We build small machine-tending cells, lease them to workshops and repair them at our own cost.
We need a six-axis industrial robot arm to load and unload parts in these cells, 2,000 a year.

1. It carries 5 kg, gripper included, with the centre of mass up to 100 mm in front of the tool flange. Reach is 704 mm from the base's turning axis to the wrist centre.
2. It returns to a taught point within ±0.05 mm.
3. It turns through at least 300° on its base. The first three axes reach 300°/s, the last three 400°/s.
4. It weighs no more than 27 kg, so that two fitters can lift it in.
5. It stands in narrow aisles: no wider than 320 mm across the shoulders. The base with its sockets takes at most 250 × 400 mm of table, which has four M10 threads on 165 × 230 mm.
6. Tool flange to ISO 9409-1-31.5-4-M5.
7. Near the tool it offers 24 V at 0.4 A, four sensor signals, and 5 bar air that opens and closes a gripper.
8. Our separate cabinet holds the motor amplifiers. It supplies 200 V and 24 V, 1.2 kVA in all, through a size 16B plug with 72 contacts.
9. Coolant and chips reach the arm: IP67. No cable or hose of its own hangs outside between the base and the tool connections.
10. It runs two shifts, with 8,000 hours between overhauls.
11. If control is lost, the base, shoulder, elbow and wrist bend cannot run past their range. If power is lost, the arm stays up.
12. Our fitters change motors and wearing parts in our own workshops with hand tools. The arm knows its position after a power cut, and can be set back to its old position after a repair.
13. Middle price: industrial quality, but tooling has to pay for itself at this volume.

**Design reasoning**

**What the load asks of the shoulder**

I start with the arm stretched out level. I choose a shoulder 75 mm ahead of the base axis, a 300 mm upper arm, and a 320 mm forearm whose roll axis lies 75 mm above the elbow. Reach is 75 + 300 + √(320² + 75²) = 704 mm. The elbow offset leaves room for the roll motor under its own axis. The flange sits 80 mm beyond the wrist centre.

The payload is 49 N at 0.629 + 0.180 m from the shoulder, which is 40 N·m. The moving links beyond the shoulder come to about 15 kg with their centre near 0.30 m, another 44 N·m. J2 must therefore hold 84 N·m all day.

**Gears without play, motors beside them**

One arc minute of play at 704 mm is already 0.2 mm, four times the permitted error. That rules out planetary gears and leads me to strain wave reducers, each with a crossed roller output bearing. J2 gets a size 25 unit at 100:1, rated 87 N·m and 200 N·m peak. The next size does not fit the 123 mm cheek, so only 3 N·m of margin is left. It is used up when the load's centre lies about 165 mm ahead of the flange.

The simplest drive puts the motor in line with its reducer. At J2 the reducer's cover plate ends 108 mm from the middle plane and the 600 W servo is 134 mm long. The motor would reach 242 mm, and with 138 mm on the other side the shoulders would be 380 mm wide. I lay the motors beside the reducers and join them with toothed belts. The shoulders then measure 277 mm over the covers.

The other axes, with 65% efficiency through belt and gear:

- J1 carries no weight in rotation. Stretched out, the inertia is about 7 kg·m², so its 127 N·m peak reaches 350°/s in roughly 0.35 s. The overhang tilts its bearing with about 100 N·m against 258 allowed.
- J3 needs 25 N·m for the payload and about 13 for the links, 38 in all. The reducer is rated 44, and the 300 W motor gives 0.95 × 88 × 0.65 = 54.
- J4 needs about 9 N·m with the wrist bent square. The motor gives 0.32 × 80 × 0.65 = 16.6, a little below the 18 I rate the axis at.
- J5 needs 49 × 0.18 = 8.8 N·m plus about 0.5 for the wrist, against 15.
- J6 is rated 10 N·m. A load on its axis asks for torque only while it turns.

**Getting the sixth drive into the wrist**

A J6 motor inside the wrist would have to pass between the J5 hub walls, which are 54 mm apart. The J5 output, the running gap and the wrist's own walls leave about 37 mm of that, and the motor is 40 mm square. In front of them, its 92 mm length would add 4.5 N·m at the shoulder and take J2 past its rating. So the motor stays in the forearm and drives a cross shaft on the J5 axis, which turns the J6 reducer through mitre gears. Tilting J5 now also turns J6's input, and the controller must correct for that.

**One side for belts, the other for cables**

With no cable allowed outside, everything has to pass the joints. J1 and J4 get hollow reducers with acetal tubes of 22 and 15 mm bore, which keep the wires off the fast shafts. At J2 and J3 the harness passes through hollow support stubs in the left cheeks, while the J2 and J3 belts run on the right. Of the plug's 72 contacts I use 65, the base's earth wire among them.

The harness is tied on both sides of each joint that it passes, with the axis at mid-travel. J4 twists it hardest: 190° over 310 mm is 613°/m, and the screened cables bear 1,180. Between ties the wires lie loose and greased.

**Stops, brakes and zero**

At J2, J3 and J5 a hardened pin in the fixed cheek runs in an arc groove in the moving link. It meets a urethane pad first, then the groove's end. At J2 the peak torque gives 200 / 0.0435 = 4.6 kN on a 16 mm pin with a 7 mm lever, about 80 MPa. J1 has a pin in the turret and a bolted steel block in the base.

Each motor has a brake. J2's holds 1.9 × 100 = 190 N·m against 84. Absolute encoders keep their turn counts on two lithium cells behind a lid in the base. Gauge holes and notches at every joint let a fitter restore zero, and two 6 mm locating holes in the foot put an exchanged arm back in place, if the table is given pins to match.

**Hollow links at 2,000 a year**

The six links are closed, hollow shapes with machined seats inside. Milling from solid cannot reach the rooms, and pressure die casting would crush the sand cores. Sand moulds would need thicker walls on an arm that is already heavy. I choose gravity die casting in A356, heat treated to T6, with main walls of 4 to 5 mm, about 1.5° of draft and 1.5 mm of stock on machined faces.

The covers are open shells, so they are pressure die cast in A380 with walls of 2 to 2.3 mm. One arm cover and one forearm cover each fit both sides, which doubles their run to 4,000. Shafts, stubs and the tool flange are turned from C45, pulleys and adapters from 6061. Plates and brackets are laser cut, so they need no tooling. The base's bottom and connector plates are 6061 too; in steel they would add 0.5 kg. Servos, reducers, belts, bearings, seals, valve and connectors are bought.

The J2 input shaft shows what the belts cost. Two spans at 86 N pull on a pulley outside the bearings, and the outer one takes 172 × 37.75 / 25.5 = 255 N. Under that pull alone, a 6901 with 2.9 kN capacity lasts about 12,000 hours at a mean 2,000 rpm; the wave generator's thrust shortens this. A 6801 with 1.9 kN would last about 3,450.

**Building and opening it**

The J1 reducer is screwed under the turret on the bench, lowered with it into the base and fastened from below. Upper arm and elbow go into their forks, the reducers enter through the right cheeks, and their output screws are driven from the left. Forearm and wrist follow, then the harness, belt tension and covers. Foam gaskets, 3 mm thick and squeezed to 1.9, seal the covers and lids; lip seals close the joints.

**Check against the brief**

The model below does not yet have the saving in weight that point 4 calls for; it cannot be released before the weight, the stops and the life of the belts are settled.

1. Reach: met at 704 mm. Payload: not yet shown. J2 needs 84 of its 87 N·m, and so thin a margin rests on the estimated weight of the links; their weight and centre must be worked out piece by piece, then the arm tested under load.
2. Repeatability: to be tested.
3. Movement: met. The base turns 340°; the first three axes reach 350, 350 and 400°/s, the last three 450, 450 and 720. When J5 and J6 both run flat out, J6's motor would need 6,075 rpm against 6,000, so the controller trims it. It also keeps the forearm unrolled when folded far back.
4. Mass: missed. The links with their contents add up to 29.8 kg, 10% over. At least 2.8 kg must come off the castings and steel pieces; how much they can give before stiffness suffers has to be worked out. If it is too little, would the buyer accept a hoist?
5. Size: met, with 277 mm across the shoulders and a base of about 206 × 339 mm. The foot has 11 mm holes on the given pattern.
6. Flange: met. Its threads are blind and only 6 mm deep, because the room behind them lies inside the J6 seal.
7. Tool supply: 24 V at 0.5 A and four signals, met. Air passes through 1.5 m of hose with a 2 mm bore, so gripper speed is to be tested.
8. Power: the plug and both voltages are met. The motors' ratings add up to 1,600 W, so 1.2 kVA can hold only as a cycle mean, to be worked out for the cell's cycle and then tested. If the cabinet cannot bear the peaks, the controller must limit the drives.
9. No outside cables: met. IP67: to be tested.
10. 8,000 hours: to be tested, once the lives of J2's reducer, so near its rating, and of its input bearings under thrust have been calculated. The harness is a wearing part.
11. Stops: the J2 pin bears the drive's peak torque by calculation, but that leaves out a runaway at full speed. With the arm stretched out at 350°/s, the 5 kg load alone brings 61 J, which over the pad's 1.2 mm squeeze means 51 kN on average, and more at the peak, if nothing else gives. The crash loads of all four stops must be worked out, and pads, pins and grooves enlarged to suit; then the full set is to be tested, and after a crash at speed the stops are inspected and replaced. J4 and J6 have software limits only. The brakes hold the arm in a power cut, but they sit ahead of the belts, so a broken belt frees its axis. At J2 to J5, which carry weight, the belts must be changed at set hours, found in a life test before release, and the arm must be propped before anyone slackens a belt or works beneath it.
12. Repair: motors, belts and harness can be changed in a workshop with hand tools, but the J1 and J4 wear rings are shrunk on and would need heat to come off. A worn ring therefore stays on. At J1 it takes a thin repair sleeve, 6.5 mm wide to suit the track, tapped on cold with hand tools; its fit under the lip is to be tested. At J4 the lip runs only 0.7 mm from the track's start, where a sleeve's edge would cut it, so the new seal is left 1.5 mm proud of its bore and its lip runs on fresh track; its hold in the bore is to be tested. A new reducer at J2, J3, J5 or J6 also needs its bearing shim measured and picked afresh. Position after a power cut: met, by the backup cells. How closely the gauges restore the old position is to be tested. J1's motor and belt need the arm off its table, and the J1 and J4 belts ring the harness, which must be unplugged to change them.
13. Price: not costed. Whether the dies pay for themselves at 2,000 a year also stays open until they are quoted.

design.py (build123d, millimetres) builds the pieces and their assembly, and ends with product, the parts list, where each made piece names the folder of its shop programs. Part 1 of 4:

FILE: design.py
"""Six-axis tabletop robot arm: 5 kg payload, 704 mm reach, six AC servos on belts and strain wave reducers.

Each link is drawn in its own frame. The belts run under the right-hand (-y) covers, the harness under the left-hand ones.
"""
import math
from collections import defaultdict, namedtuple
from contextlib import contextmanager

from build123d import *


# ---------------------------------------------------------------- axes and pose
SHOULDER_X, SHOULDER_Z = 75, 330
UPPER_ARM, ELBOW_OFFSET, FOREARM, WRIST = 300, 75, 320, 80
SWING, LEAN, LIFT = 90, 32, 7
# J3 is counted against the upper arm. The controller keeps the arm off the base, and the forearm unrolled behind -186
TRAVEL = {"J1": (-170, 170), "J2": (-60, 140), "J3": (-190, 70), "J4": (-190, 190), "J5": (-120, 120), "J6": (-360, 360)}
POSE = {"J1": SWING, "J2": LEAN, "J3": -LEAN - LIFT, "J4": 0, "J5": 0, "J6": 0}
ORIGIN, J2_AT, J3_AT, J4_AT, J5_AT = (0, 0), (SHOULDER_X, SHOULDER_Z), (0, UPPER_ARM), (0, ELBOW_OFFSET), (FOREARM, 0)

# Planes that a link's faces are drawn and machined on; each normal points out of the link.
TOP, BOTTOM = Plane.XY, Plane((0, 0, 0), (1, 0, 0), (0, 0, -1))
RIGHT, LEFT = Plane.XZ, Plane((0, 0, 0), (-1, 0, 0), (0, 1, 0))
FRONT, REAR = Plane.YZ, Plane((0, 0, 0), (0, -1, 0), (-1, 0, 0))

# ---------------------------------------------------------------- outer shapes
# An outline is a list of corners (u, v, radius), anticlockwise; a negative radius is a hollow corner.
DRAFT, LEAST_DRAFT, STOCK, PRINT = 1.5, 1.1, 1.5, 15  # of the castings; PRINT: length of a core print
WALL, LIGHT_WALL = 5, 4
GASKET_SHEET, GASKET, REBATE = 3, 1.9, 2.5  # closed-cell foam, free and squeezed; its ledge under a lid
PLAY, TIGHT, LEAD = 0.03, 0.01, 0.5  # off a pilot's diameter; on a bearing journal's (m5) or dowel's (m6); lead-in chamfer
EDGE_BREAK = 0.4  # on cut edges that a hand meets
UNDERSIZE, OVERSIZE = 0.02, 0.03  # of the reamed holes that a dowel is pressed into and slides into

FOOT_HALF, FOOT_FRONT, FOOT_REAR, FOOT_TOP, PAD, PAD_HIGH = 99, -95, 167, 14, 37, 6  # bolted down by four M10
FOOT_BOLTS = [(x, y) for x in (-82.5, 82.5) for y in (-79, 151)]
FOOT_PINS = [(90, -40), (90, 112)]  # 6 H7 locating holes
BASE_R, BASE_TOP = 90, 157
BOX_HALF, BOX_FRONT, BOX_REAR, BOX_TOP = 42, 94, 212, 178  # motor and connector box behind the column
BATTERY_FACE, BATTERY_HALF, BATTERY_TOP, BATTERY_AT = 101, 43, 76, (27, 35)

SKIRT_Z, LEDGE_R, LEDGE_Z, DECK_Z = 158.5, 77, 246, 262
TURRET_GAP, TURRET_RIM = 90, 110
DECK_MOUNTS = [(-36, -49), (-36, 49)]  # tapped for the user's equipment
TURRET_NECK_D, TURRET_FLANGE_D, TURRET_FLANGE, TURRET_FLOOR = 84, 112, 8, 8  # inside the base, on the J1 reducer
TURRET_SIDE = [(-52, 194, 10), (47, 196, 12), (*J2_AT, 61.5), (-52, 248, 10)]
TURRET_FORK = [(-76, DECK_Z + 4, 4), (46, DECK_Z - 10, -10), (107, 193, 4), (152, 193, 4), (152, 406, 4), (-76, 406, 4)]

BARREL_R, BARREL_HALF, NECK_HALF, ARM_END_R, SWEEP_R = 56, 88, 70, 46, 400
ARM_GAP, ARM_HUB, ARM_RIM, ARM_STEP, ARM_GATE, CROTCH_DRAFT = 80, 72, 98, 77, 60, 5
ARM_NECK = [(0, 0, BARREL_R), (0, ARM_STEP + 20, BARREL_R)]
ARM_SIDE = [(-28, ARM_STEP + 8, 8), (28, ARM_STEP + 8, 8), (BARREL_R - 8, 103, 8), (BARREL_R - SWEEP_R, 150, SWEEP_R),
            (*J3_AT, ARM_END_R), (SWEEP_R - BARREL_R, 150, SWEEP_R), (8 - BARREL_R, 103, 8)]
# The crotch falls away at the front, so that the forearm folds in however it is rolled
ARM_FORK = [(-68, 148, 4), (24, 166, -15), (76, 96, 4), (76, 356, 4), (-68, 356, 4)]

ELBOW_HALF, ELBOW_FRONT, ELBOW_REAR, ELBOW_TOP = 70, 68, -81, 119
ELBOW_SIDE = [(0, 0, 48), (53, 26, -5), (ELBOW_FRONT - 1, 33, 2), (ELBOW_FRONT - 1, ELBOW_TOP - 2, 2), (12, ELBOW_TOP - 8, 8),
              (ELBOW_REAR + 1, 59, 2), (ELBOW_REAR + 1, -21, 2)]
ELBOW_BACK = [(-64, -17, 6), (64, -17, 6), (64, 55, 6), (-64, 55, 6)]  # rear cover
ELBOW_MOUNTS = [(20, -64), (20, 64)]  # tapped for the user's equipment

FOREARM_REAR, FOREARM_HIGH, FOREARM_END_R = 75, 46, 39
FOREARM_GAP, FOREARM_HUB, FOREARM_RIM = 42, 27, 48
FOREARM_SIDE = [(FOREARM_REAR + 5, 5 - FOREARM_HIGH, 5), (220, SWEEP_R - FOREARM_HIGH, SWEEP_R), (*J5_AT, FOREARM_END_R),
                (220, FOREARM_HIGH - SWEEP_R, SWEEP_R), (FOREARM_REAR + 5, FOREARM_HIGH - 5, 5)]
FOREARM_FORK = [(232, -58, 3), (370, -58, 3), (370, 58, 3), (232, 58, 3), (253, 19, -8), (253, -19, -8)]
FOREARM_MOUNTS = [(212, -30), (212, 30)]  # underneath, tapped for the clips of the tool's cable and hoses

WRIST_R, WRIST_HALF, WRIST_FACE, CAP_D, CAP_FRONT = 37, 26, 48, 71, 72
# The wrist's neck is a square block with its corners cut back to the cap; its back slopes down to the drum at 45 degrees.
BLOCK_HALF, BLOCK_CORNER, BLOCK_BACK, BLOCK_SLOPE = 33, 17, 38, 14
# Tool flange to ISO 9409-1-31.5-4-M5: 40 h8 pilot, 20 H7 recess, 5 H7 pin hole
FLANGE_D, FLANGE_CIRCLE, FLANGE_RECESS, FLANGE_RECESS_DEEP, FLANGE_PIN = 40, 31.5, 20, 6, 5
FLANGE_THREAD = 6  # blind, since the room behind the flange lies inside the J6 seal
FLANGE_SCREW_ANGLES = [middle + side for middle in (0, 180, 270) for side in (-15, 15)]  # sunk between the tool's holes

# side: outline; high: crown above the gasket; crown: its radius; edge: edge radius; screws: (u, v, way the notch opens)
# bosses: blind, for screws that come through the cheek from inside the fork
Cover = namedtuple("Cover", "side high crown edge wall screw screws bosses", defaults=[()])
COVER_SEAT, COVER_BOSS, CORE_DRAFT, PIN_DRAFT = 3, 8, 3, 5
TURRET_COVER = Cover(TURRET_SIDE, 26.5, 450, 5, 2, 4, [(-56.5, 242, 180), (94.5, 383.5, 70), (-55, 191, 225), (51.5, 191.5, 315)])
ARM_COVER = Cover(ARM_SIDE, 18, 150, 4, 2.3, 4, [(-50.5, 143, 180), (50.5, 160, 0)], [(0, 236)])
FOREARM_COVER = Cover(FOREARM_SIDE, 20, 105, 3.5, 2.1, 3, [(86, 41.5, 90), (86, -41.5, 270), (FOREARM + 35.8, 0, 0)])
ELBOW_COVER = Cover(ELBOW_BACK, 10.5, 500, 3.5, 2, 3, [(-65.5, 8, 180), (65.5, 8, 0)])

# ---------------------------------------------------------------- bought drive units
# Strain wave units with a crossed roller output bearing, ordered with the screw circles drawn. J1 and J4: hollow shaft type, with the
# wide race (258 and 124 N m of tilt) and two input bearings; J2 and J3: high-torque cup type; J5 and J6: flat type, 62 x 26.5.
# J1 has a hat flexspline, whose brim is the output, and a tapped circular spline: both of its screw circles are driven from below.
# z = 0 is the flange's shoulder, the output faces +z.
Reducer = namedtuple("Reducer", "flange_d flange body_d body circle count screw out_d out_circle out_count out_screw "
                                "pilot_d cup_d race_d cup wave shaft bore size ratio grams")
OUTPUT_PROUD, PILOT_DEEP, HOLLOW_PILOT, ADAPTER_PILOT = 3, 2, 8, 5
REDUCER = {"J1": Reducer(85, 8, 82, 30, 77, 12, 4, 64, 102, 12, 4, 62, 64, 82, 14, 11, 35, 27, 25, 50, 2100),
           "J2": Reducer(104, 7, 85, 35, 95, 12, 4, 60, 35, 8, 8, 70, 60, 60, 18, 11, 12, 0, 25, 100, 1500),
           "J3": Reducer(80, 7, 65, 27, 73, 12, 3, 48, 32, 8, 5, 56, 48, 48, 14, 11, 12, 0, 20, 80, 850),
           "J4": Reducer(80, 7, 67, 18, 74, 12, 3, 46, 36, 8, 4, 54, 46, 58, 8, 7, 25, 19, 17, 50, 790),
           "J5": Reducer(62, 10.5, 50, 13, 56, 10, 3, 36, 20, 8, 3, 43, 42, 42, 4, 7, 8, 0, 17, 80, 460),
           "J6": Reducer(62, 10.5, 50, 13, 56, 10, 3, 36, 29, 6, 3, 43, 42, 42, 4, 7, 8, 0, 17, 50, 460)}
BRIM_D, BRIM_AIR = 110, 0.3  # BRIM_AIR: over the pilot, so that the turret seats on the brim alone
# One dowel in each output clocks the link and backs the grip of its class 12.9 screws: diameter, length, height, radius, bearing.
# The hollow units come closed, so their dowels are pressed into the link and slide into the unit.
Dowel = namedtuple("Dowel", "d long proud radius angle")
DOWEL = {"J1": Dowel(6, 16, 8, 25, 0), "J2": Dowel(8, 18, 7, 24.5, 0), "J3": Dowel(6, 16, 7, 19.5, 0),
         "J4": Dowel(4, 10, 5, 18, 90), "J5": Dowel(4, 10, 5, 14.5, 180), "J6": Dowel(4, 10, 4, 14.5, 67.5)}
OUTPUT = {joint: unit.body + OUTPUT_PROUD for joint, unit in REDUCER.items()}

# Servos with brake, encoder and short keyed shafts. z = 0 is the flange face, the shaft points to +z; belt: the pulley's middle.
Motor = namedtuple("Motor", "frame flange stator brake encoder pilot_d circle screw shaft shaft_long belt plate watts torque holds grams")
MOTOR_600 = Motor(60, 6, 86, 28, 20, 50, 70, 4, 14, 23, 17.25, 4, 600, 1.91, 1.9, 1850)
MOTOR_400 = Motor(60, 6, 66, 28, 20, 50, 70, 4, 14, 23, 17.25, 4, 400, 1.27, 1.3, 1500)
MOTOR_300 = Motor(60, 6, 57, 28, 20, 50, 70, 4, 14, 23, 17.25, 4, 300, 0.95, 1.3, 1300)
MOTOR_100 = Motor(40, 5, 52, 24, 16, 30, 46, 3, 8, 16, 11.25, 3, 100, 0.32, 0.32, 600)
SOCKET_BLOCK, POWER_SOCKET, ENCODER_SOCKET = (26, 10, 24), -6, 6  # Micro-Fit and JST GH sockets on the stator's side

# HTD belts: pitch, pitch line above the pulley, groove width and depth, tip radius, belt width and back, pulley length, set screw
Belt = namedtuple("Belt", "pitch line groove deep tip wide back long screw")
HTD5, HTD3 = Belt(5, 0.57, 3, 2.2, 0.4, 9, 1.7, 11.5, 4), Belt(3, 0.38, 2, 1.25, 0.25, 6, 1.2, 8.5, 3)
PULLEY_SHOULDER, PULLEY_FLANGE, PULLEY_LIP, KEY_BACK, SET_SCREW = 1, 1.8, 2, 0.5, 4  # KEY_BACK: from the belt's middle, toward the bearing
Stage = namedtuple("Stage", "motor belt driver driven length")
STAGE = {"J1": Stage(MOTOR_400, HTD5, 20, 32, 400), "J2": Stage(MOTOR_600, HTD5, 20, 20, 365),
         "J3": Stage(MOTOR_300, HTD5, 20, 22, 480), "J4": Stage(MOTOR_100, HTD3, 25, 40, 201),
         "J5": Stage(MOTOR_100, HTD3, 25, 25, 285), "J6": Stage(MOTOR_100, HTD3, 25, 25, 384)}
MITRE_MODULE, MITRE_TEETH, MITRE_HUB_D, MITRE_BACK, MITRE_SCREW_Z = 1, 20, 16, 20, 16

Bearing = namedtuple("Bearing", "name bore d wide inner_d")
BEARING = {8: Bearing("688", 8, 16, 5, 10.6), 12: Bearing("6801", 12, 21, 5, 14.9), 40: Bearing("6808", 40, 52, 7, 44)}
HOLLOW_BEARING = {"J1": Bearing("6807", 35, 47, 7, 39), "J4": Bearing("6705", 25, 32, 4, 27.4)}
SUPPORT = BEARING[40]
ADAPTER_BEARING = {"J2": Bearing("6901", 12, 24, 6, 15.8), "J3": BEARING[12], "J5": BEARING[8]}  # takes the belt's pull
# DIN 6885 keys by shaft: width, depth in the shaft, length; the two hollow shafts take small ones
KEY = {8: (2, 1.2, 6), 12: (4, 2.5, 10), 14: (5, 3, 10), 25: (2, 1.2, 6), 35: (3, 1.8, 10)}
# Slim lip seals: shaft, bore, width; those of J1 to J3 are moulded to order
SEAL = {"J1": (160, 172, 7), "J2": (85, 95, 6), "J3": (65, 75, 6), "J4": (70, 85, 6), "J5": (50, 58, 4), "J5 stub": (40, 50, 4),
        "J6": (40, 47, 4), "support": (45, 52, 4), "input 12": (12, 19, 3), "input 8": (8, 14, 3), "cross shaft": (8, 16, 5)}
# Hardened and ground rings carry the J1 and J4 lips: bore, length, shrink fit, and the lead-in's height and length
WearRing = namedtuple("WearRing", "bore long tight rise lead")
WEAR_RING = {"J1": WearRing(152, 12.5, 0.09, 3, 5.5), "J4": WearRing(64, 13.5, 0.06, 2, 3.5)}
WAVE_WASHER = 0.5  # fitted height; one takes up the tolerances of each support bearing's stack
# A shim backs one outer ring of each input shaft and of the cross shaft against the thrust of wave generator and mitre gear.
BEARING_SHIM = 0.5  # picked to the measured stack for 0.01 to 0.03 of end play, at J6 with the carrier on its seat
SUPPORT_DEEP = SEAL["support"][2] + WAVE_WASHER + SUPPORT.wide
SUPPORT_BOSS_D, SUPPORT_BOSS = 62, SUPPORT_DEEP + 2.5
PITCH = {3: 0.5, 4: 0.7, 5: 0.8, 6: 1, 8: 1.25}
CLEARANCE = {3: 3.4, 4: 4.5, 5: 5.5, 6: 6.6, 8: 9}
CAP_HEAD = {3: (5.5, 2.5), 4: (7, 3), 5: (8.5, 4), 6: (10, 5), 8: (13, 6)}  # ISO 4762: head, key
WASHER = {3: (3.2, 7, 0.5), 4: (4.3, 9, 0.8)}  # ISO 7089
SEALING_WASHER = (4.1, 7.2, 1)

# ---------------------------------------------------------------- seats inside the links
J1_MOTOR_SEAT, J1_SCREW_SEAT, J1_SEAT, J1_SEAT_D = 56, 58, 64, 114
J2_SEAT, J3_SEAT, J5_SEAT = 97, 86, 35  # reducer shoulders, from the middle plane
J4_SEAT, J4_MOTOR_SEAT, J4_MOTOR_Y = 34, 7, -20
J1_OUTPUT = J1_SEAT + REDUCER["J1"].flange + OUTPUT["J1"]
J2_OUTPUT, J3_OUTPUT, J5_OUTPUT = J2_SEAT - OUTPUT["J2"], J3_SEAT - OUTPUT["J3"], J5_SEAT - OUTPUT["J5"]
J4_OUTPUT = J4_SEAT + REDUCER["J4"].flange + OUTPUT["J4"]
J6_SEAT = 43.5
J6_SHOULDER = J6_SEAT + REDUCER["J6"].flange
J6_OUTPUT = J6_SHOULDER + OUTPUT["J6"]
OUTPUT_WALL = {"J1": 17, "J2": 7, "J3": 8, "J4": 18, "J5": 4, "J6": 6.5}  # under the heads of the output screws
OUTPUT_SCREW = {"J1": 25, "J2": 20, "J3": 16, "J4": 25, "J5": 10, "J6": 12}
FLANGE_SCREW = {"J1": 12, "J2": 18, "J3": 16, "J4": 16, "J5": 20, "J6": 30}
ADAPTER, CAP_COUNTERBORE, OUTPUT_SEAT_D = 4, 3.5, 48.5
OIL_PORTS = [(0, -26), (0, 26)]  # fill and drain in the J2 adapter: at full speed that reducer runs too fast for grease
ACCESS_CAP, ACCESS_D, ACCESS_SEAT, ACCESS_FACE = (47, 7), 44, 249.5, 263  # in the forearm's fork, in line with the J4 output screws
STUB_D, STUB_FLANGE_D, STUB_FLANGE, STUB_CIRCLE, STUB_PILOT, STUB_BORE = 54, 66, 4, 60, 7, 32
J3_STUB_SEAT = ARM_HUB + STUB_PILOT
WRIST_BORE, WRIST_STUB_CIRCLE, WRIST_STUB_FACE, CROSS_COLLAR = 27, 33.5, 40, 12
MITRE_SHIM = 2  # picked to the measured stack, it sets each gear's back from the apex
CROSS_BEARING = MITRE_BACK + MITRE_SHIM
CARRIER_D, CARRIER_FLANGE_D, CARRIER_FLANGE = 24, 50, 1.5
CARRIER_SEAT = J6_SEAT - CARRIER_FLANGE - 0.1  # the reducer seats on the wrist; its O-ring holds the carrier down
TUBE = {"J1": (25, 22, 36, 75), "J4": (17.5, 15, 26, 51)}  # cable tubes: outside, bore, flange, length
TUBE_FLANGE = 2
# A hardened pin in the cheek runs in an arc groove. Past the axis's limit it squeezes a urethane pad, and then its tip meets the groove's end.
# Radius, the pin's bearing, diameter and length, the groove's width and depth, the pad's length, thickness and corner radius, its squeeze
Stop = namedtuple("Stop", "radius angle pin long wide deep pad thick corner squeeze")
STOP = {"J2": Stop(43.5, 235, 16, 28, 17, 10, 22, 6, 3.5, 1.2), "J3": Stop(40, 270, 10, 30, 11, 9, 16, 5, 2.5, 1.5),
        "J5": Stop(31, 180, 6, 18, 7, 7, 12, 4, 2, 1.2)}
J2_STOP_BOSS, J3_STOP_BOSS, STOP_FLOOR, STOP_TIP = 107, 92, 3, 0.5  # STOP_FLOOR: wall under a groove; STOP_TIP: air under a pin
STOP_WALL = 3  # between the J3 groove and the elbow's sealed room
OVERTRAVEL = 0.3
# At J1 the turret's pin meets a pad on either side of a bolted steel block's web, and then the blade under it.
J1_STOP_R, J1_STOP_Z, J1_LEDGE, J1_PIN, J1_PIN_TOP = 68, 112, 13, (12, 45), 174
STOP_BLOCK, STOP_FOOT, STOP_BLADE, STOP_WEB, STOP_COUNTERBORE = (52, 18, 32), 15, 7, 3, 8.5
STOP_SCREWS, J1_PAD, J1_PAD_THICK = [(-16, 0), (16, 0)], (18, 10), 3.5
# Zeroing: a 4 mm gauge pin passes the left cheek into the next link (radius, bearing), a 4 mm key lies in two notches across J1 and J4,
# and a gauge joins the tool flange's pin hole to one in the wrist cap. Rubber plugs close the cheeks' holes.
GAUGE, GAUGE_DEEP, NOTCH_DEEP = 4, 5, 3
ZERO_HOLE = {"J2": (43.5, 95), "J3": (37.5, 30), "J5": (29.5, 0), "J6": (30, 90)}
J1_NOTCH, J4_NOTCH = 45, 35  # bearing on the base; distance from the middle plane
J4_NOTCH_ROOT = 2.5 - FOREARM_HIGH  # from the J4 line, in the undersides of elbow and forearm
J4_POSTS, J4_PLATE_EYE = [(12, 37), (42, 39)], (10, 12)
BRACKET_SHEET, BRACKET_WIDE, BRACKET_FOOT, BRACKET_HOLES, SHORT, LONG = 1.5, 24, 15, [(-7, 10), (7, 10)], 20, 45
BRACKET_PAD, BRACKET_EARTH = 3, (0, 10)
ENCODER_BOARD, TOOL_BOARD, BOARD_THICK, SPACER = (64, 30), (58, 22), 1.6, 5
ENCODER_BOARD_HOLES, TOOL_BOARD_HOLES = [(-27.5, 10.5), (27.5, 10.5), (0, -8)], [(-24.5, -6), (24.5, 6)]
ENCODER_BOARD_Y, TOOL_BOARD_X, EARTH_AT = -49, 104, (-48, 26)
SOCKET_Z, SOCKET_CUTOUT, SOCKET_SCREWS, AIR_AT = 100, (35, 86), (32, 103), (-12, 31)  # size 16B bulkhead housing
HOLDER, HOLDER_SCREWS, CELL_D, CELL_LONG = (58, 33, 11.5), [(-15, 0), (15, 0)], 14.5, 50.5
TOOL_PLATE_SEAT = 45
VALVE_AT, VALVE, VALVE_PORTS, VALVE_SCREWS, TOOL_SOCKET_AT = (129, 8), (18, 42, 26), (-9, 0, 9), (-17, 17), (129, -21)


# ---------------------------------------------------------------- drawing aids
def polar(radius, angle, centre=ORIGIN):
    return centre[0] + radius * math.cos(math.radians(angle)), centre[1] + radius * math.sin(math.radians(angle))


def bolt_circle(diameter, count, start=0, centre=ORIGIN):
    return [polar(diameter / 2, start + 360 * k / count, centre) for k in range(count)]


def grid(wide, high, centre=ORIGIN):
    return [(centre[0] + a * wide / 2, centre[1] + b * high / 2) for a, b in ((-1, -1), (1, -1), (1, 1), (-1, 1))]


def oblong(u0, u1, v0, v1, r):
    return [(u0 + r, v0 + r, r), (u1 - r, v0 + r, r), (u1 - r, v1 - r, r), (u0 + r, v1 - r, r)]


def about(centre, wide, high, r):
    return [(u, v, r) for u, v in grid(wide - 2 * r, high - 2 * r, centre)]


def disc(centre, diameter):
    return [(*centre, diameter / 2)]


def shifted(points, centre, angle=0):
    return [tuple((Pos(*centre) * Rot(0, 0, angle) * Pos(*p)).position)[:2] for p in points]


def flip_u(points):
    """Points or corners as the opposite plane sees them: LEFT for RIGHT, REAR for FRONT."""
    return [(-p[0], *p[1:]) for p in reversed(points)]


def flip_v(points):
    """Points or corners of the TOP plane as BOTTOM sees them."""
    return [(p[0], -p[1], *p[2:]) for p in reversed(points)]


def normals(corners):
    """Outward normal of the straight that leaves each corner."""
    turns = [math.atan2(b[1] - a[1], b[0] - a[0]) - math.acos((a[2] - b[2]) / math.dist(a[:2], b[:2]))
             for a, b in zip(corners, corners[1:] + corners[:1])]
    return [Vector(math.cos(t), math.sin(t)) for t in turns]


def inset(corners, by, least=3):
    """The outline moved inward; its corners keep a least radius."""
    ways, moved = normals(corners), []
    for k, (u, v, r) in enumerate(corners):
        lack = max(least - (r - by), 0) if r > 0 else 0
        shift = (ways[k - 1] + ways[k]) * (lack / (1 + ways[k - 1].dot(ways[k]))) if lack else Vector()
        moved.append((u - shift.X, v - shift.Y, r - by + lack))
    return moved


def outline(corners, grow=0):
    """The face inside an outline."""
    corners = [(u, v, r + grow) for u, v, r in corners]
    if len(corners) == 1:
        return Face(Wire.make_circle(corners[0][2], Plane(origin=corners[0][:2])))
    ways, edges = normals(corners), []
    for k, (u, v, r) in enumerate(corners):
        nu, nv, nr = corners[(k + 1) % len(corners)]
        come, leave = Vector(u, v) + ways[k - 1] * r, Vector(u, v) + ways[k] * r
        edges.append(Edge.make_tangent_arc(come, Vector(-ways[k - 1].Y, ways[k - 1].X), leave))
        edges.append(Edge.make_line(leave, Vector(nu, nv) + ways[k] * nr))
    return Face(Wire(edges))


def prism(corners, plane, start, end):
    return Solid.extrude(plane.offset(start) * outline(corners), plane.z_dir * (end - start))


def drafted(corners, plane, root, tip, edge=0, draft=DRAFT):
    """A boss or pocket that has the outline at its tip and widens toward its root."""
    grow = abs(tip - root) * math.tan(math.radians(draft))
    with BuildPart() as form:
        loft([plane.offset(root) * outline(corners, grow), plane.offset(tip) * outline(corners)], ruled=True)
        if edge:
            fillet(form.faces().sort_by(Axis(plane.origin, plane.z_dir * (tip - root)))[-1].edges(), edge)
    return form.part


def parted(corners, half, edge=0, draft=DRAFT, sized_at=None):
    """A body across the link, drafted both ways from the parting ridge at y = 0."""
    slope, sized_at = math.tan(math.radians(draft)), sized_at or half
    with BuildPart() as form:
        loft([RIGHT.offset(y) * outline(corners, (sized_at - abs(y)) * slope) for y in (-half, 0, half)], ruled=True)
        if edge:
            ends = form.faces().sort_by(Axis.Y)
            fillet(ends[0].edges() + ends[-1].edges(), edge)
    return form.part


def chamfered(profile):
    """(radius, z) points of a half section given as (diameter, z) corners; a third number chamfers that corner."""
    spots, points = [Vector(p[0] / 2, p[1]) for p in profile], []
    for k, p in enumerate(profile):
        beside = (spots[k - 1], spots[(k + 1) % len(spots)])
        points += [spots[k] + (q - spots[k]).normalized() * p[2] for q in beside] if len(p) > 2 else [spots[k]]
    return [(p.X, p.Y) for p in points]


def half_section(profile):
    return Face(Wire.make_polygon([(r, 0, z) for r, z in chamfered(profile)]))


def revolved(profile, place=Location()):
    return place * Solid.revolve(half_section(profile), 360, Axis.Z)


def ring(bore, outside, z0, z1):
    return [(bore, z0), (outside, z0), (outside, z1), (bore, z1)]


def notches(cover, radius, length=12):
    """Outlines that run from each cover screw out through the edge."""
    return [[(u, v, radius), (*polar(length, way, (u, v)), radius)] for u, v, way in cover.screws]


def cover_spots(cover):
    return [screw[:2] for screw in cover.screws]


def cheek_pocket(cover, side, floor, rim, wall, pads):
    """The hollow of a cheek under its cover, with screw bosses and raised pads (outline, height) left standing."""
    bosses = notches(cover, cover.screw + 1.5) + [disc(spot, COVER_BOSS + 2) for spot in cover.bosses]
    with BuildPart() as pocket:
        add(drafted(inset(cover.side, wall + 0.5), RIGHT, side * (rim + STOCK + 1), side * floor, 2))
        for corners, high in [*((boss, rim + STOCK + 2) for boss in bosses), *pads]:
            add(drafted(corners, RIGHT, side * (floor - 1), side * high), mode=Mode.SUBTRACT)
    return pocket.part


# ---------------------------------------------------------------- machined features
# Each lies on one of the planes above; levels are heights along its normal. The pieces and their programs both use them.
class Skim(namedtuple("Skim", "name u0 u1 v0 v1 level top along", defaults=["u"])):
    """An open face."""

    def solids(self):
        return [Solid.make_box(self.u1 - self.u0, self.v1 - self.v0, self.top - self.level, Plane((self.u0, self.v0, self.level)))]


class Recess(namedtuple("Recess", "name side floor top")):
    """A pocket or window with round corners."""

    def solids(self):
        return [prism(self.side, TOP, self.floor, self.top)]


class Rebate(Recess):
    """A ledge round an opening."""


class Seat(namedtuple("Seat", "name at d floor top cored fit", defaults=[0, False])):
    """A round pocket or bore over a cored hole; a fit is H7 and has a lead-in."""

    def solids(self):
        mouth = [(self.d, self.top - LEAD), (self.d + 2 * LEAD, self.top)] if self.fit else [(self.d, self.top)]
        return [revolved([(0, self.floor), (self.d, self.floor), *mouth, (0, self.top)], Pos(*self.at))]


class Spigot(namedtuple("Spigot", "name at d floor top outside lead")):
    """A ring's seat on its shoulder, with a lead-in that begins at the level lead."""

    def solids(self):
        nose = [(self.d - 4 * LEAD, self.top), (self.d - 4 * LEAD, self.lead), (self.d, self.lead - 2 * LEAD)]
        return [revolved([(self.d, self.floor), (self.outside, self.floor), (self.outside, self.top), *nose], Pos(*self.at))]


class Drilled(namedtuple("Drilled", "name d spots top deep kind", defaults=["through"])):
    """Holes; kind: through, flat (spot face, counterbore) or reamed."""

    def pilot(self):
        """The stock drill that goes before the reamer."""
        return round(self.d - 0.2, 1) if self.d < 13 else round(self.d) - 0.25

    def solids(self):
        pilot, floor = self.pilot(), self.top - self.deep
        point = [(0, floor - 1 - 0.18 * pilot), (pilot, floor - 1), (pilot, floor)] if self.kind == "reamed" else [(0, floor)]
        return [revolved([*point, (self.d, floor), (self.d, self.top), (0, self.top)], Pos(*at)) for at in self.spots]


class Tapped(namedtuple("Tapped", "name d spots top deep")):
    """Coarse threads; the drill goes three pitches deeper."""

    def solids(self):
        core, end = self.d - PITCH[self.d], self.top - self.deep
        floor = end - 3 * PITCH[self.d]
        profile = [(0, floor - 0.18 * core), (core, floor), (core, end), (self.d, end), (self.d, self.top), (0, self.top)]
        return [revolved(profile, Pos(*at)) for at in self.spots]


class Groove(namedtuple("Groove", "name radius wide start end floor top")):
    """An arc groove about the origin, anticlockwise from start to end."""

    def solids(self):
        with BuildPart() as groove:
            with BuildSketch(Plane.XY.offset(self.floor)):
                path = Edge.make_three_point_arc(*(polar(self.radius, a) for a in (self.start, (self.start + self.end) / 2, self.end)))
                SlotArc(path, self.wide)
            extrude(amount=self.top - self.floor)
        return [groove.part]


class Bevel(namedtuple("Bevel", "name paths level")):
    """Broken edges of a face; the metal lies to the left of each path."""

    def solids(self):
        wedge = Face(Wire.make_polygon([(0, 2 * EDGE_BREAK, EDGE_BREAK), (0, -EDGE_BREAK, EDGE_BREAK), (0, -EDGE_BREAK, -2 * EDGE_BREAK)]))
        runs = [(Vector(*a, self.level), Vector(b) - Vector(a)) for path in self.paths for a, b in zip(path, path[1:])]
        return [Solid.extrude(Plane(start, run, (0, 0, 1)) * wedge, run) for start, run in runs]


def machine(setups):
    """Cuts the features of each (plane, features) from the piece that is being built."""
    for plane, features in setups:
        for feature in features:
            add([plane.location * solid for solid in feature.solids()], mode=Mode.SUBTRACT, clean=False)


# ---------------------------------------------------------------- places that follow from the belts and stops
def pitch_d(belt, teeth):
    return belt.pitch * teeth / math.pi


def pulley_d(belt, teeth):
    return pitch_d(belt, teeth) - 2 * belt.line


def centres(joint):
    """Centre distance at which the joint's belt is taut."""
    stage = STAGE[joint]
    free = stage.length - stage.belt.pitch * (stage.driver + stage.driven) / 2
    return (free + math.sqrt(free ** 2 - 2 * pitch_d(stage.belt, stage.driven - stage.driver) ** 2)) / 4


def stop_angles(joint, past):
    """Where the pin lies on the moving link's LEFT face, so many radians after it has touched each pad."""
    stop, (low, high) = STOP[joint], TRAVEL[joint]
    past = OVERTRAVEL + math.degrees(past)
    return 180 - stop.angle - high - past, 180 - stop.angle - low + past


def buffer_angles(joint):
    stop = STOP[joint]
    return stop_angles(joint, math.asin((stop.pin + stop.pad) / 2 / stop.radius))


def buffer_side(joint, centre=ORIGIN, angle=0):
    stop = STOP[joint]
    return [(*at, stop.corner) for at in shifted(grid(stop.wide - 2 * stop.corner, stop.pad - 2 * stop.corner), centre, angle)]


def stop_track(joint, face):
    """In the moving link: the pin's groove, the two pads' pockets, and the zeroing hole between them."""
    stop = STOP[joint]
    ends = stop_angles(joint, (stop.squeeze - (stop.wide - stop.pin) / 2) / stop.radius)
    return [Groove(f"{joint} stop groove", stop.radius, stop.wide, *ends, face - stop.deep, face),
            *(Recess(f"{joint} buffer pocket", buffer_side(joint, polar(stop.radius, angle), angle), face - stop.thick, face)
              for angle in buffer_angles(joint)),
            Drilled(f"{joint} zeroing hole", GAUGE, zero_spot(joint), face, GAUGE_DEEP, "reamed")]


def zero_spot(joint, centre=ORIGIN):
    return flip_u([polar(*ZERO_HOLE[joint], centre)])


def zero_notch(joint, root, angle, face, deep=NOTCH_DEEP):
    """A notch that runs from its root out through an edge."""
    return Recess(f"{joint} zeroing notch", [(*polar(out, angle, root), GAUGE / 2) for out in (GAUGE / 2, 2 * GAUGE)], face - deep, face)


def ring_seat(joint, floor, top, outside, lead):
    return Spigot(f"{joint} wear ring seat", ORIGIN, WEAR_RING[joint].bore + WEAR_RING[joint].tight, floor, top, outside, lead)


def stop_spot(joint, centre):
    return flip_u([polar(STOP[joint].radius, STOP[joint].angle, centre)])


def stop_boss(joint, centre):
    return flip_u(disc(*stop_spot(joint, centre), STOP[joint].pin + 2 * WALL))


def flange_spots(joint, centre=ORIGIN):
    return bolt_circle(REDUCER[joint].circle, REDUCER[joint].count, CLOCK[joint], centre)


def output_spots(joint):
    unit = REDUCER[joint]
    if joint == "J6":
        return [polar(unit.out_circle / 2, angle) for angle in FLANGE_SCREW_ANGLES]
    return bolt_circle(unit.out_circle, unit.out_count, 180 / unit.out_count)


def dowel_spot(joint):
    return [polar(DOWEL[joint].radius, DOWEL[joint].angle)]


def stub_spots(centre=ORIGIN):
    return flip_u(bolt_circle(STUB_CIRCLE, 4, 45, centre))


J2_BELT_ANGLE = 55.3
J1_MOTOR = (0, centres("J1"))
J2_MOTOR = polar(-centres("J2"), J2_BELT_ANGLE, J2_AT)
J3_MOTOR = (0, UPPER_ARM - centres("J3"))
J4_MOTOR = (J4_MOTOR_Y, ELBOW_OFFSET - math.sqrt(centres("J4") ** 2 - J4_MOTOR_Y ** 2))
J5_MOTOR, J6_MOTOR = (FOREARM - centres("J5"), 0), (FOREARM - centres("J6"), 0)
CLOCK = {"J1": 15, "J2": J2_BELT_ANGLE, "J3": 15, "J4": 15, "J5": 18, "J6": 0}  # the belts pass between the screw heads
CAP_SPOTS = [(u, v) for u, v in flange_spots("J6") if abs(u) < WRIST_HALF]  # the eight that lie over the wrist body
LARGE_PLATE, LARGE_PLATE_SCREWS, SMALL_PLATE, SMALL_PLATE_SCREWS, SLIDE = (90, 60), (76, 40), (44, 80), (24, 71), 1.5

J3_PLATE = [(-27, -23, 7), (27, -23, 7), (38, -12, 7), (38, 23, 7), (-38, 23, 7), (-38, -12, 7)]
J3_PLATE_SCREWS = grid(76, 30, (0, 5))

# Cable brackets: the heel's place and turn on the plane that each is screwed to
BASE_BRACKET, TURRET_BRACKET = ((6, -72), -90), ((-18, 240), 125)
ARM_BRACKET, CHEEK_BRACKET = ((9.5, 102), -90), ((-11, 190), -90)
ELBOW_BRACKET, FOREARM_BRACKET = ((-28, 17), 60), ((-120, 4), 0)


def bracket_spots(bracket):
    """Its two screws, and the link's earth screw between them."""
    return shifted([*BRACKET_HOLES, BRACKET_EARTH], *bracket)


def bracket_pad(bracket):
    return [(u, v, 7) for u, v in shifted(grid(BRACKET_WIDE - 6, 6, (0, 8.5)), *bracket)]


# Flat lids: outline, opening in the casting, screw size and places, thickness
Lid = namedtuple("Lid", "side opening screw spots thick")
BOTTOM_LID = Lid(flip_v([(0, 0, 83), (50, 80, -5), (39, 205, 6), (-39, 205, 6), (-50, 80, -5)]),
                 flip_v([(0, 0, 72), (40, 72, -5), (28, 193, 7), (-28, 193, 7), (-40, 72, -5)]), 3,
                 flip_v([*(polar(78, a) for a in (150, 210, 270, 330, 30)), *grid(81, 76, (0, 156))]), 2)
CONNECTOR_LID = Lid(oblong(-37, 37, 12, 168, 5), oblong(-22, 22, 21, 158, 7), 4, [(u, v) for u in (-30, 30) for v in (20, 90, 160)], 4)
BATTERY_LID = Lid(about(BATTERY_AT, 84, 48, 4), about(BATTERY_AT, 64, 36, 4), 3, grid(75, 24, BATTERY_AT), 4)
TOOL_LID = Lid(oblong(84, 148, -41.5, 41.5, 7), oblong(91, 141, -31, 31, 3.5), 3, grid(44, 73, (116, 0)), 4)
LID_ENGAGED = {3: 4, 4: 6}


def lid_mount(name, lid, face):
    """The lid seats on the casting; its gasket lies in a rebate inside the blind screw holes."""
    return [Rebate(f"{name} gasket rebate", inset(lid.opening, -REBATE), face - GASKET, face),
            Tapped(name, lid.screw, lid.spots, face, LID_ENGAGED[lid.screw] + 2 * PITCH[lid.screw])]


# ---------------------------------------------------------------- base
# Each casting is a skin, less its sand cores and machined features
def column():
    return drafted(disc(ORIGIN, 2 * BASE_R), TOP, 0, BASE_TOP + STOCK, draft=LEAST_DRAFT)


def base_skin():
    with BuildPart() as skin:
        add(drafted(oblong(-FOOT_HALF, FOOT_HALF, FOOT_FRONT, FOOT_REAR, 2), TOP, -STOCK, FOOT_TOP))
        add(column())
        add(drafted(oblong(-BOX_HALF, BOX_HALF, BOX_FRONT, BOX_REAR + 1, 6), TOP, -STOCK, BOX_TOP, 5))
        add(drafted(oblong(2 - BOX_HALF, BOX_HALF - 2, 60, BOX_FRONT + 20, 6), TOP, 0, BASE_TOP - 10, 4))
        add(drafted(oblong(40, BATTERY_FACE + 1, BATTERY_AT[0] - BATTERY_HALF, BATTERY_AT[0] + BATTERY_HALF, 4),
                    TOP, -STOCK, BATTERY_TOP, 3.5))
    return skin.part


def base_prints():
    """The column's mouth, and the two channels between the foot's pads."""
    return [drafted(disc(ORIGIN, 168), TOP, BASE_TOP - 12, BASE_TOP + PRINT, draft=LEAST_DRAFT),
            drafted(oblong(PAD + 2 - FOOT_HALF, FOOT_HALF - PAD - 2, FOOT_FRONT - PRINT, BOX_REAR + 20, 3), TOP, -STOCK, PAD_HIGH - STOCK),
            drafted(oblong(-FOOT_HALF - 20, FOOT_HALF + 20, FOOT_FRONT + PAD + 2, FOOT_REAR - PAD - 2, 3), TOP, -STOCK, PAD_HIGH - STOCK)]


def base_cores():
    inner, under, over = BOX_HALF - WALL, J1_MOTOR_SEAT - 1, J1_SEAT - 1
    with BuildPart() as core:
        add(prism(oblong(1 - inner, inner - 1, 70, BOX_FRONT + 20, 4), TOP, over, BASE_TOP - 15))
        add(column(), mode=Mode.SUBTRACT)
        revolve(half_section([(0, FOOT_TOP), (175, FOOT_TOP, 3), (170, BASE_TOP - 14), (166, BASE_TOP - 10), (0, BASE_TOP - 10)]), Axis.Z)
        add(drafted(oblong(-inner, inner, BOX_FRONT + WALL, BOX_REAR - 9, 4), TOP, FOOT_TOP, BOX_TOP - WALL, 3, draft=LEAST_DRAFT))
        add(prism(oblong(-inner, inner, 50, BOX_FRONT + 20, 4), TOP, FOOT_TOP, under))
        add(prism(oblong(45, BATTERY_FACE - 8, BATTERY_AT[0] - 38, BATTERY_AT[0] + 38, 6), TOP, FOOT_TOP, BATTERY_TOP - WALL))
        add(prism(oblong(-100, 100, -100, 184, 3), TOP, under, over), mode=Mode.SUBTRACT)  # deck
        add(prism(disc(ORIGIN, J1_SEAT_D), TOP, under, J1_SEAT + STOCK), mode=Mode.SUBTRACT)
        ledge = prism(oblong(-26, 26, J1_STOP_R - 9.5, BASE_R + 5, 4), TOP, J1_STOP_Z - J1_LEDGE, J1_STOP_Z + STOCK)  # for the stop block
        add(ledge & column(), mode=Mode.SUBTRACT)
        for spot in CONNECTOR_LID.spots:
            add(prism(disc(spot, 10), LEFT, BOX_REAR - 12, BOX_REAR), mode=Mode.SUBTRACT)
        add(prism(disc(ORIGIN, REDUCER["J1"].pilot_d - 4), TOP, under - 1, J1_SEAT + 3))
        add(prism(about(J1_MOTOR, 63, 65, 4), TOP, under - 1, over + 1))
        add(prism(oblong(-14.5, 14.5, 150, 195, 3), TOP, under - 1, over + 1))
        add(prism(flip_v(BOTTOM_LID.opening), TOP, 0, FOOT_TOP + 1))
        add(base_prints())
    return [core.part]


def foot_edges():
    """Round the four pads, and round the underside between them as near to each wall as the chamfer mill comes."""
    slope, clear = math.tan(math.radians(DRAFT)), PAD + 6
    side, front, rear = (abs(size) + FOOT_TOP * slope for size in (FOOT_HALF, FOOT_FRONT, FOOT_REAR))
    pad = PAD + FOOT_TOP * slope
    pads = [grid(pad, pad, at) for at in grid(2 * side - pad, front + rear - pad, (0, (rear - front) / 2))]
    side, front = (size - PAD_HIGH * slope for size in (side, front))
    box, (near, far) = BOX_HALF + (BOX_TOP - PAD_HIGH) * slope, (BATTERY_AT[0] + way * (BATTERY_HALF + 3) for way in (-1, 1))
    underside = [[(-side, FOOT_REAR - clear), (-side, FOOT_FRONT + clear)], [(clear - FOOT_HALF, -front), (FOOT_HALF - clear, -front)],
                 [(side, FOOT_FRONT + clear), (side, near)], [(BATTERY_FACE, near), (BATTERY_FACE, far)], [(side, far), (side, FOOT_REAR - clear)],
                 [(box, FOOT_REAR + 2), (box, BOX_REAR), (-box, BOX_REAR), (-box, FOOT_REAR + 2)]]
    return [Bevel("pads' edges", [flip_v(corners + corners[:1]) for corners in pads], 0),
            Bevel("underside's edges", [flip_v(path) for path in underside], -PAD_HIGH)]


ENCODER_BOARD_SPOTS = shifted(ENCODER_BOARD_HOLES, (0, -ENCODER_BOARD_Y), 180)
BASE_CUTS = [
    (BOTTOM, [Skim("pads", -110, 110, -BOX_REAR - 10, 105, 0, STOCK),
              Skim("long channel", PAD - FOOT_HALF, FOOT_HALF - PAD, -BOX_REAR - 10, 105, -PAD_HIGH, STOCK - PAD_HIGH + 4.5, "v"),
              Skim("cross channel", -110, 110, PAD - FOOT_REAR, -FOOT_FRONT - PAD, -PAD_HIGH, STOCK - PAD_HIGH + 4.5),
              *foot_edges(),
              Recess("motor plate seat", flip_v(about(J1_MOTOR, 62, 95, 7)), -J1_MOTOR_SEAT, 2 - J1_MOTOR_SEAT),
              Recess("bracket seat", bracket_pad(BASE_BRACKET), -J1_MOTOR_SEAT, 2 - J1_MOTOR_SEAT),
              Drilled("board and earth seats", 12, [*ENCODER_BOARD_SPOTS, *flip_v([EARTH_AT])], 2 - J1_MOTOR_SEAT, 2, "flat"),
              Drilled("reducer screw seats", 9, flange_spots("J1"), 2 - J1_MOTOR_SEAT, 2 + J1_SCREW_SEAT - J1_MOTOR_SEAT, "flat"),
              Drilled("reducer screws", CLEARANCE[REDUCER["J1"].screw], flange_spots("J1"), -J1_SCREW_SEAT, J1_SEAT + STOCK - J1_SCREW_SEAT),
              Drilled("foot bolts", 11, flip_v(FOOT_BOLTS), 0, FOOT_TOP),
              Drilled("locating holes", 6, flip_v(FOOT_PINS), -PAD_HIGH, FOOT_TOP - PAD_HIGH + 1, "reamed"),
              *lid_mount("bottom plate", BOTTOM_LID, -PAD_HIGH),
              Tapped("motor plate", 4, flip_v(grid(*LARGE_PLATE_SCREWS[::-1], J1_MOTOR)), -J1_MOTOR_SEAT, 8.5),
              Tapped("board and bracket", 3, [*ENCODER_BOARD_SPOTS, *bracket_spots(BASE_BRACKET)[:2]], -J1_MOTOR_SEAT, 10.5),
              Tapped("earth screw", 4, flip_v([EARTH_AT]), -J1_MOTOR_SEAT, 11)]),
    (TOP, [Skim("column top", -BASE_R - 2, BASE_R + 2, -BASE_R - 2, BASE_R + 2, BASE_TOP, BASE_TOP + STOCK),
           Seat("seal bore", ORIGIN, SEAL["J1"][1], BASE_TOP - SEAL["J1"][2], BASE_TOP, 168, True),
           Seat("reducer face", ORIGIN, J1_SEAT_D + 1, J1_SEAT, J1_SEAT + STOCK, REDUCER["J1"].pilot_d - 4),
           Seat("reducer pilot", ORIGIN, REDUCER["J1"].pilot_d, J1_MOTOR_SEAT - 2, J1_SEAT, REDUCER["J1"].pilot_d - 4, True),
           Recess("stop seat", oblong(-31.5, 31.5, J1_STOP_R - 18, J1_STOP_R + 10.5, 8.5), J1_STOP_Z, J1_STOP_Z + STOCK),
           zero_notch("J1", polar(BASE_R - 1.5, J1_NOTCH), J1_NOTCH, BASE_TOP),
           Tapped("stop block", 8, shifted(STOP_SCREWS, (0, J1_STOP_R)), J1_STOP_Z, J1_LEDGE + 3)]),
    (LEFT, [Skim("connector face", -50, 50, 0, BOX_TOP + 2, BOX_REAR, BOX_REAR + 8, "v"),
            Recess("connector window", CONNECTOR_LID.opening, BOX_REAR - 10, BOX_REAR),
            *lid_mount("connector plate", CONNECTOR_LID, BOX_REAR)]),
    (FRONT, [Skim("battery face", -25, 80, -4, BATTERY_TOP + 18, BATTERY_FACE, BATTERY_FACE + 4),
             Recess("battery window", BATTERY_LID.opening, BATTERY_FACE - 9, BATTERY_FACE),
             *lid_mount("battery lid", BATTERY_LID, BATTERY_FACE)])]


def casting(skin, cores, setups):
    with BuildPart() as piece:
        add(skin)
        for core in cores:
            add(core, mode=Mode.SUBTRACT)
        machine(setups)
    return piece.part


def make_base():
    return casting(base_skin(), base_cores(), BASE_CUTS)


# ---------------------------------------------------------------- features that the forked joints share
def reducer_mount(joint, centre, seat, inner):
    """In the right cheek: the reducer's pilot bore and screw circle."""
    unit = REDUCER[joint]
    return [Seat(f"{joint} reducer pilot", centre, unit.body_d, inner - 0.5, seat, unit.body_d - 5, True),
            Tapped(f"{joint} reducer", unit.screw, flange_spots(joint, centre), seat, 2 * unit.screw + 1)]


def stub_mount(joint, centre, seat, inner, floor, pin_top):
    """In the left cheek: the support stub's bore and screws, the zeroing hole and the stop pin."""
    return [Seat(f"{joint} stub pilot", *flip_u([centre]), STUB_D, inner - 0.5, seat, STUB_D - 5, True),
            Tapped(f"{joint} stub", 3, stub_spots(centre), seat, seat - inner + 1),
            Drilled(f"{joint} zeroing hole", GAUGE, zero_spot(joint, centre), floor, floor - inner + 1, "reamed"),
            Drilled(f"{joint} stop pin", STOP[joint].pin - UNDERSIZE, stop_spot(joint, centre), pin_top, pin_top - inner + 1, "reamed")]


def output_mount(joint, level):
    """In the moving link: the recess, dowel hole and screw holes for the reducer's output."""
    unit, pin, name = REDUCER[joint], DOWEL[joint], f"{joint} output"
    if joint == "J1":
        holes = Tapped(f"{name} screws", unit.out_screw, output_spots(joint), level + PILOT_DEEP, TURRET_FLANGE + 3)
    else:
        holes = Drilled(f"{name} screws", CLEARANCE[unit.out_screw], output_spots(joint), level, OUTPUT_WALL[joint] + 2)
    fit, past = (-UNDERSIZE, 1) if unit.bore else (OVERSIZE, 3)
    return [Seat(f"{name} pilot", ORIGIN, unit.out_d, level, level + PILOT_DEEP, 0, True),
            Drilled(f"{name} dowel", pin.d + fit, dowel_spot(joint), level, pin.proud + past, "reamed"), holes]


def datum_hole(joint, top):
    """On the axis, through the output wall: the set-up from the other side takes its zero here."""
    return Drilled(f"{joint} datum hole", 8, [ORIGIN], top, OUTPUT_WALL[joint] + 3, "reamed")


def seal_seat(joint, face, cored):
    return Seat(f"{joint} seal bore", ORIGIN, SEAL[joint][1], face - SEAL[joint][2], face, cored, True)


def bearing_mount(joint, face, output):
    """In the moving link's left face: the support bearing and its seal, the stop groove, and through them the output screws' seat."""
    return [Seat(f"{joint} bearing", ORIGIN, SUPPORT.d, face - SUPPORT_DEEP, face, 46, True),
            Seat(f"{joint} bearing shoulder", ORIGIN, SUPPORT.d - 3, face - SUPPORT_BOSS - 1, face - SUPPORT_DEEP, 46),
            Drilled(f"{joint} output screw seat", OUTPUT_SEAT_D, [ORIGIN], OUTPUT_WALL[joint] - output + 2, 2, "flat"),
            *stop_track(joint, face)]


def motor_windows(centre, block_angle):
    """The way in for a 60 mm motor and for its socket block."""
    return [about(centre, 64, 63, 4), about(polar(27.5, block_angle, centre), 29, 29, 3)]

# ---------------------------------------------------------------- turret
def turret_skin():
    floor, pad, track = TURRET_GAP + WALL, J2_SEAT + STOCK, WEAR_RING["J1"].bore + 2 * STOCK
    foot = J1_OUTPUT - PILOT_DEEP
    with BuildPart() as skin:
        revolve(half_section([(0, foot - 6), (TURRET_FLANGE_D, foot - 6), (TURRET_FLANGE_D, foot + TURRET_FLANGE),
                              (TURRET_NECK_D, foot + TURRET_FLANGE + 2, 2), (114, 147), (track, 149), (track, SKIRT_Z - 2),
                              (2 * BASE_R, SKIRT_Z - 1), (2 * BASE_R, SKIRT_Z + 2), (2 * LEDGE_R - 1, LEDGE_Z + 4), (0, LEDGE_Z + 4)]), Axis.Z)
        add(parted(oblong(-100, 100, foot - 0.5, LEDGE_Z - 1, 3), 100, draft=LEAST_DRAFT), mode=Mode.INTERSECT)
        add(parted(TURRET_SIDE, TURRET_RIM + STOCK, sized_at=TURRET_RIM))
        right = [(disc(J2_AT, 118), pad), (oblong(-64, 48, 180, 259, 7), pad)]
        left = [(disc(J2_AT, STUB_FLANGE_D + 9), pad), (stop_boss("J2", J2_AT), J2_STOP_BOSS),
                (flip_u(bracket_pad(TURRET_BRACKET)), pad + BRACKET_PAD)]
        for side, pads in ((1, right), (-1, left)):
            add(cheek_pocket(TURRET_COVER, side, floor, TURRET_RIM, WALL, pads), mode=Mode.SUBTRACT)
    return skin.part


def turret_prints():
    tip = TURRET_RIM + STOCK
    return [*(drafted(window, RIGHT, TURRET_GAP - 8, tip) for window in motor_windows(J2_MOTOR, 180)),
            drafted(oblong(-24, 24, 192, 223, 10), LEFT, TURRET_GAP - 8, tip),
            parted(TURRET_FORK, TURRET_GAP, 2, LEAST_DRAFT),
            drafted(disc(J2_AT, REDUCER["J2"].body_d - 5), RIGHT, TURRET_GAP - 1, tip),
            drafted(flip_u(disc(J2_AT, STUB_D - 5)), LEFT, TURRET_GAP - 1, tip)]


def turret_cores():
    floor, prints = J1_OUTPUT + TURRET_FLOOR, turret_prints()
    with BuildPart() as room:
        revolve(half_section([(0, floor), (72, floor), (106, 153), (140, 155), (142, 164), (168, 167), (145, LEDGE_Z - WALL), (0, LEDGE_Z - WALL)]), Axis.Z)
        add(parted([(-51, 195, 6), (46, 196, 7), (82, 246, 6), (40, 256, 6), (-43, 256, 6), (-51, 246, 6)], TURRET_GAP, 3, LEAST_DRAFT))
        add(parted(inset(TURRET_FORK, -WALL), TURRET_GAP + 2, draft=LEAST_DRAFT), mode=Mode.SUBTRACT)
        add(prism([(J1_STOP_R, 0, 11), (80, 0, 11)], TOP, 150, J1_PIN_TOP + 6), mode=Mode.SUBTRACT)  # stop pin boss
        for spot in DECK_MOUNTS:
            add(prism(disc(spot, 10), TOP, DECK_Z - 14, DECK_Z), mode=Mode.SUBTRACT)
        add(prints[:3])
        add(prints[3], mode=Mode.SUBTRACT)
    return [room.part, prints[3] + prints[4:]]


TURRET_CUTS = [
    (LEFT, [Skim("cover face", -141, 66, 180, 396, TURRET_RIM, TURRET_RIM + STOCK),
            Seat("J2 stub face", *flip_u([J2_AT]), STUB_FLANGE_D + 1, J2_SEAT, J2_STOP_BOSS, 49),
            Recess("bracket seat", inset(bracket_pad(TURRET_BRACKET), -1), J2_SEAT + BRACKET_PAD, J2_SEAT + BRACKET_PAD + STOCK),
            *stub_mount("J2", J2_AT, J2_SEAT, TURRET_GAP, TURRET_GAP + WALL, J2_STOP_BOSS),
            Tapped("bracket", 3, bracket_spots(TURRET_BRACKET), J2_SEAT + BRACKET_PAD, 5.5),
            Tapped("cover", 4, flip_u(cover_spots(TURRET_COVER)), TURRET_RIM, 9.5)]),
    (RIGHT, [Skim("cover face", -66, 141, 180, 396, TURRET_RIM, TURRET_RIM + STOCK),
             Seat("J2 reducer face", J2_AT, REDUCER["J2"].flange_d + 1, J2_SEAT, TURRET_RIM, 80),
             Recess("motor plate seat", about(J2_MOTOR, 95, 62, 7), J2_SEAT, TURRET_RIM),
             *reducer_mount("J2", J2_AT, J2_SEAT, TURRET_GAP),
             Tapped("motor plate", 4, grid(*LARGE_PLATE_SCREWS, J2_MOTOR), J2_SEAT, 8.5),
             Tapped("cover", 4, cover_spots(TURRET_COVER), TURRET_RIM, 9.5)]),
    (BOTTOM, [Skim("flange face", -60, 60, -60, 60, PILOT_DEEP - J1_OUTPUT, PILOT_DEEP - J1_OUTPUT + 4),
              ring_seat("J1", -SKIRT_Z, -147, 2 * BASE_R + 4, -148.8),
              zero_notch("J1", polar(BASE_R - 1.5, -J1_NOTCH - SWING), -J1_NOTCH - SWING, -SKIRT_Z),
              *output_mount("J1", -J1_OUTPUT),
              Seat("cable way", ORIGIN, 28, -J1_OUTPUT - 10, -J1_OUTPUT),
              Drilled("stop pin seat", J1_PIN[0] + 1.5, [(J1_STOP_R, 0)], -146, 3, "flat"),
              Drilled("stop pin", J1_PIN[0] - UNDERSIZE, [(J1_STOP_R, 0)], -149, J1_PIN_TOP - 149, "reamed")]),
    (TOP, [Tapped("mounts", 5, DECK_MOUNTS, DECK_Z, 8.5)])]


def make_turret():
    return casting(turret_skin(), turret_cores(), TURRET_CUTS)


# ---------------------------------------------------------------- upper arm
def upper_arm_skin():
    floor, pad = ARM_GAP + LIGHT_WALL, J3_SEAT + STOCK
    turned_round = ARM_COVER._replace(screws=[(-u, v, 180 - way) for u, v, way in ARM_COVER.screws])  # one cover serves both cheeks
    with BuildPart() as skin:
        add(parted(ARM_NECK, NECK_HALF, sized_at=ARM_RIM))
        add(parted(ARM_SIDE, ARM_RIM + STOCK, sized_at=ARM_RIM))
        add(parted(disc(ORIGIN, 2 * BARREL_R - 1), BARREL_HALF, 1.5))
        add(drafted(disc(ORIGIN, REDUCER["J2"].body_d + 4), RIGHT, BARREL_HALF + 1, J2_OUTPUT + PILOT_DEEP, 1.5), mode=Mode.SUBTRACT)
        add(cheek_pocket(ARM_COVER, 1, floor, ARM_RIM, LIGHT_WALL, [(disc(J3_AT, 88), pad), (oblong(-60, 60, 70, 160, 3), pad)]), mode=Mode.SUBTRACT)
        left = [(flip_u(bracket_pad(b)), pad + BRACKET_PAD) for b in (ARM_BRACKET, CHEEK_BRACKET)] + [(stop_boss("J3", J3_AT), J3_STOP_BOSS)]
        add(cheek_pocket(turned_round, -1, floor, ARM_RIM, LIGHT_WALL, left), mode=Mode.SUBTRACT)
    return skin.part


def upper_arm_fork():
    with BuildPart() as fork:
        add(parted(ARM_FORK, ARM_GAP, 2, CROTCH_DRAFT))
        hub = disc(J3_AT, 2 * ARM_END_R - 1)
        for side, corners in ((1, hub), (-1, hub + stop_boss("J3", J3_AT))):
            add(drafted(corners, RIGHT, side * (ARM_GAP + 1), side * ARM_HUB), mode=Mode.SUBTRACT)
    return fork.part


def upper_arm_prints():
    tip = ARM_RIM + STOCK
    return [*(drafted(window, RIGHT, ARM_GAP - 8, tip) for window in motor_windows(J3_MOTOR, 90)),
            drafted(oblong(-30, 14, 85, 150, 5), LEFT, ARM_GAP - 8, tip),
            upper_arm_fork(),
            drafted(disc(J3_AT, REDUCER["J3"].body_d - 5), RIGHT, ARM_HUB - 1, tip),
            drafted(disc(J3_AT, STUB_D - 5), LEFT, ARM_HUB - 1, tip),
            drafted(disc(ORIGIN, 45), LEFT, ARM_GAP - 8, tip)]


def upper_arm_cores():
    inner, prints = BARREL_R - LIGHT_WALL, upper_arm_prints()
    with BuildPart() as room:
        add(parted(inset(ARM_NECK, LIGHT_WALL), NECK_HALF - LIGHT_WALL, 3))
        add(parted(inset(ARM_SIDE, LIGHT_WALL), ARM_GAP - 1, 3))
        add(drafted(disc(ORIGIN, 2 * inner - 3), LEFT, 50, BARREL_HALF - STOP["J2"].deep - STOP_FLOOR, 3))
        add(drafted(disc(ORIGIN, SUPPORT_BOSS_D), LEFT, BARREL_HALF, BARREL_HALF - SUPPORT_BOSS), mode=Mode.SUBTRACT)
        add(parted(inset(ARM_FORK, -WALL), ARM_GAP, draft=CROTCH_DRAFT), mode=Mode.SUBTRACT)
        add(prism(disc(ORIGIN, 2 * BARREL_R), RIGHT, J2_OUTPUT - OUTPUT_WALL["J2"] - STOCK, NECK_HALF), mode=Mode.SUBTRACT)
        for angle in (190, 350):  # ribs in the barrel, through which its left end is fed from the riser on the right
            add(prism([(*polar(out, angle), 8) for out in (inner - 7, inner + 8)], LEFT, -NECK_HALF, BARREL_HALF), mode=Mode.SUBTRACT)
        add([*prints[:3], prints[6]])
    return [room.part, prints[3] + prints[4:6]]


ARM_COVER_HOLES = [Drilled("inner cover screw", CLEARANCE[4], ARM_COVER.bosses, ARM_RIM, ARM_RIM - ARM_GAP + 1),
                   Tapped("cover", 4, cover_spots(ARM_COVER), ARM_RIM, 9.5)]
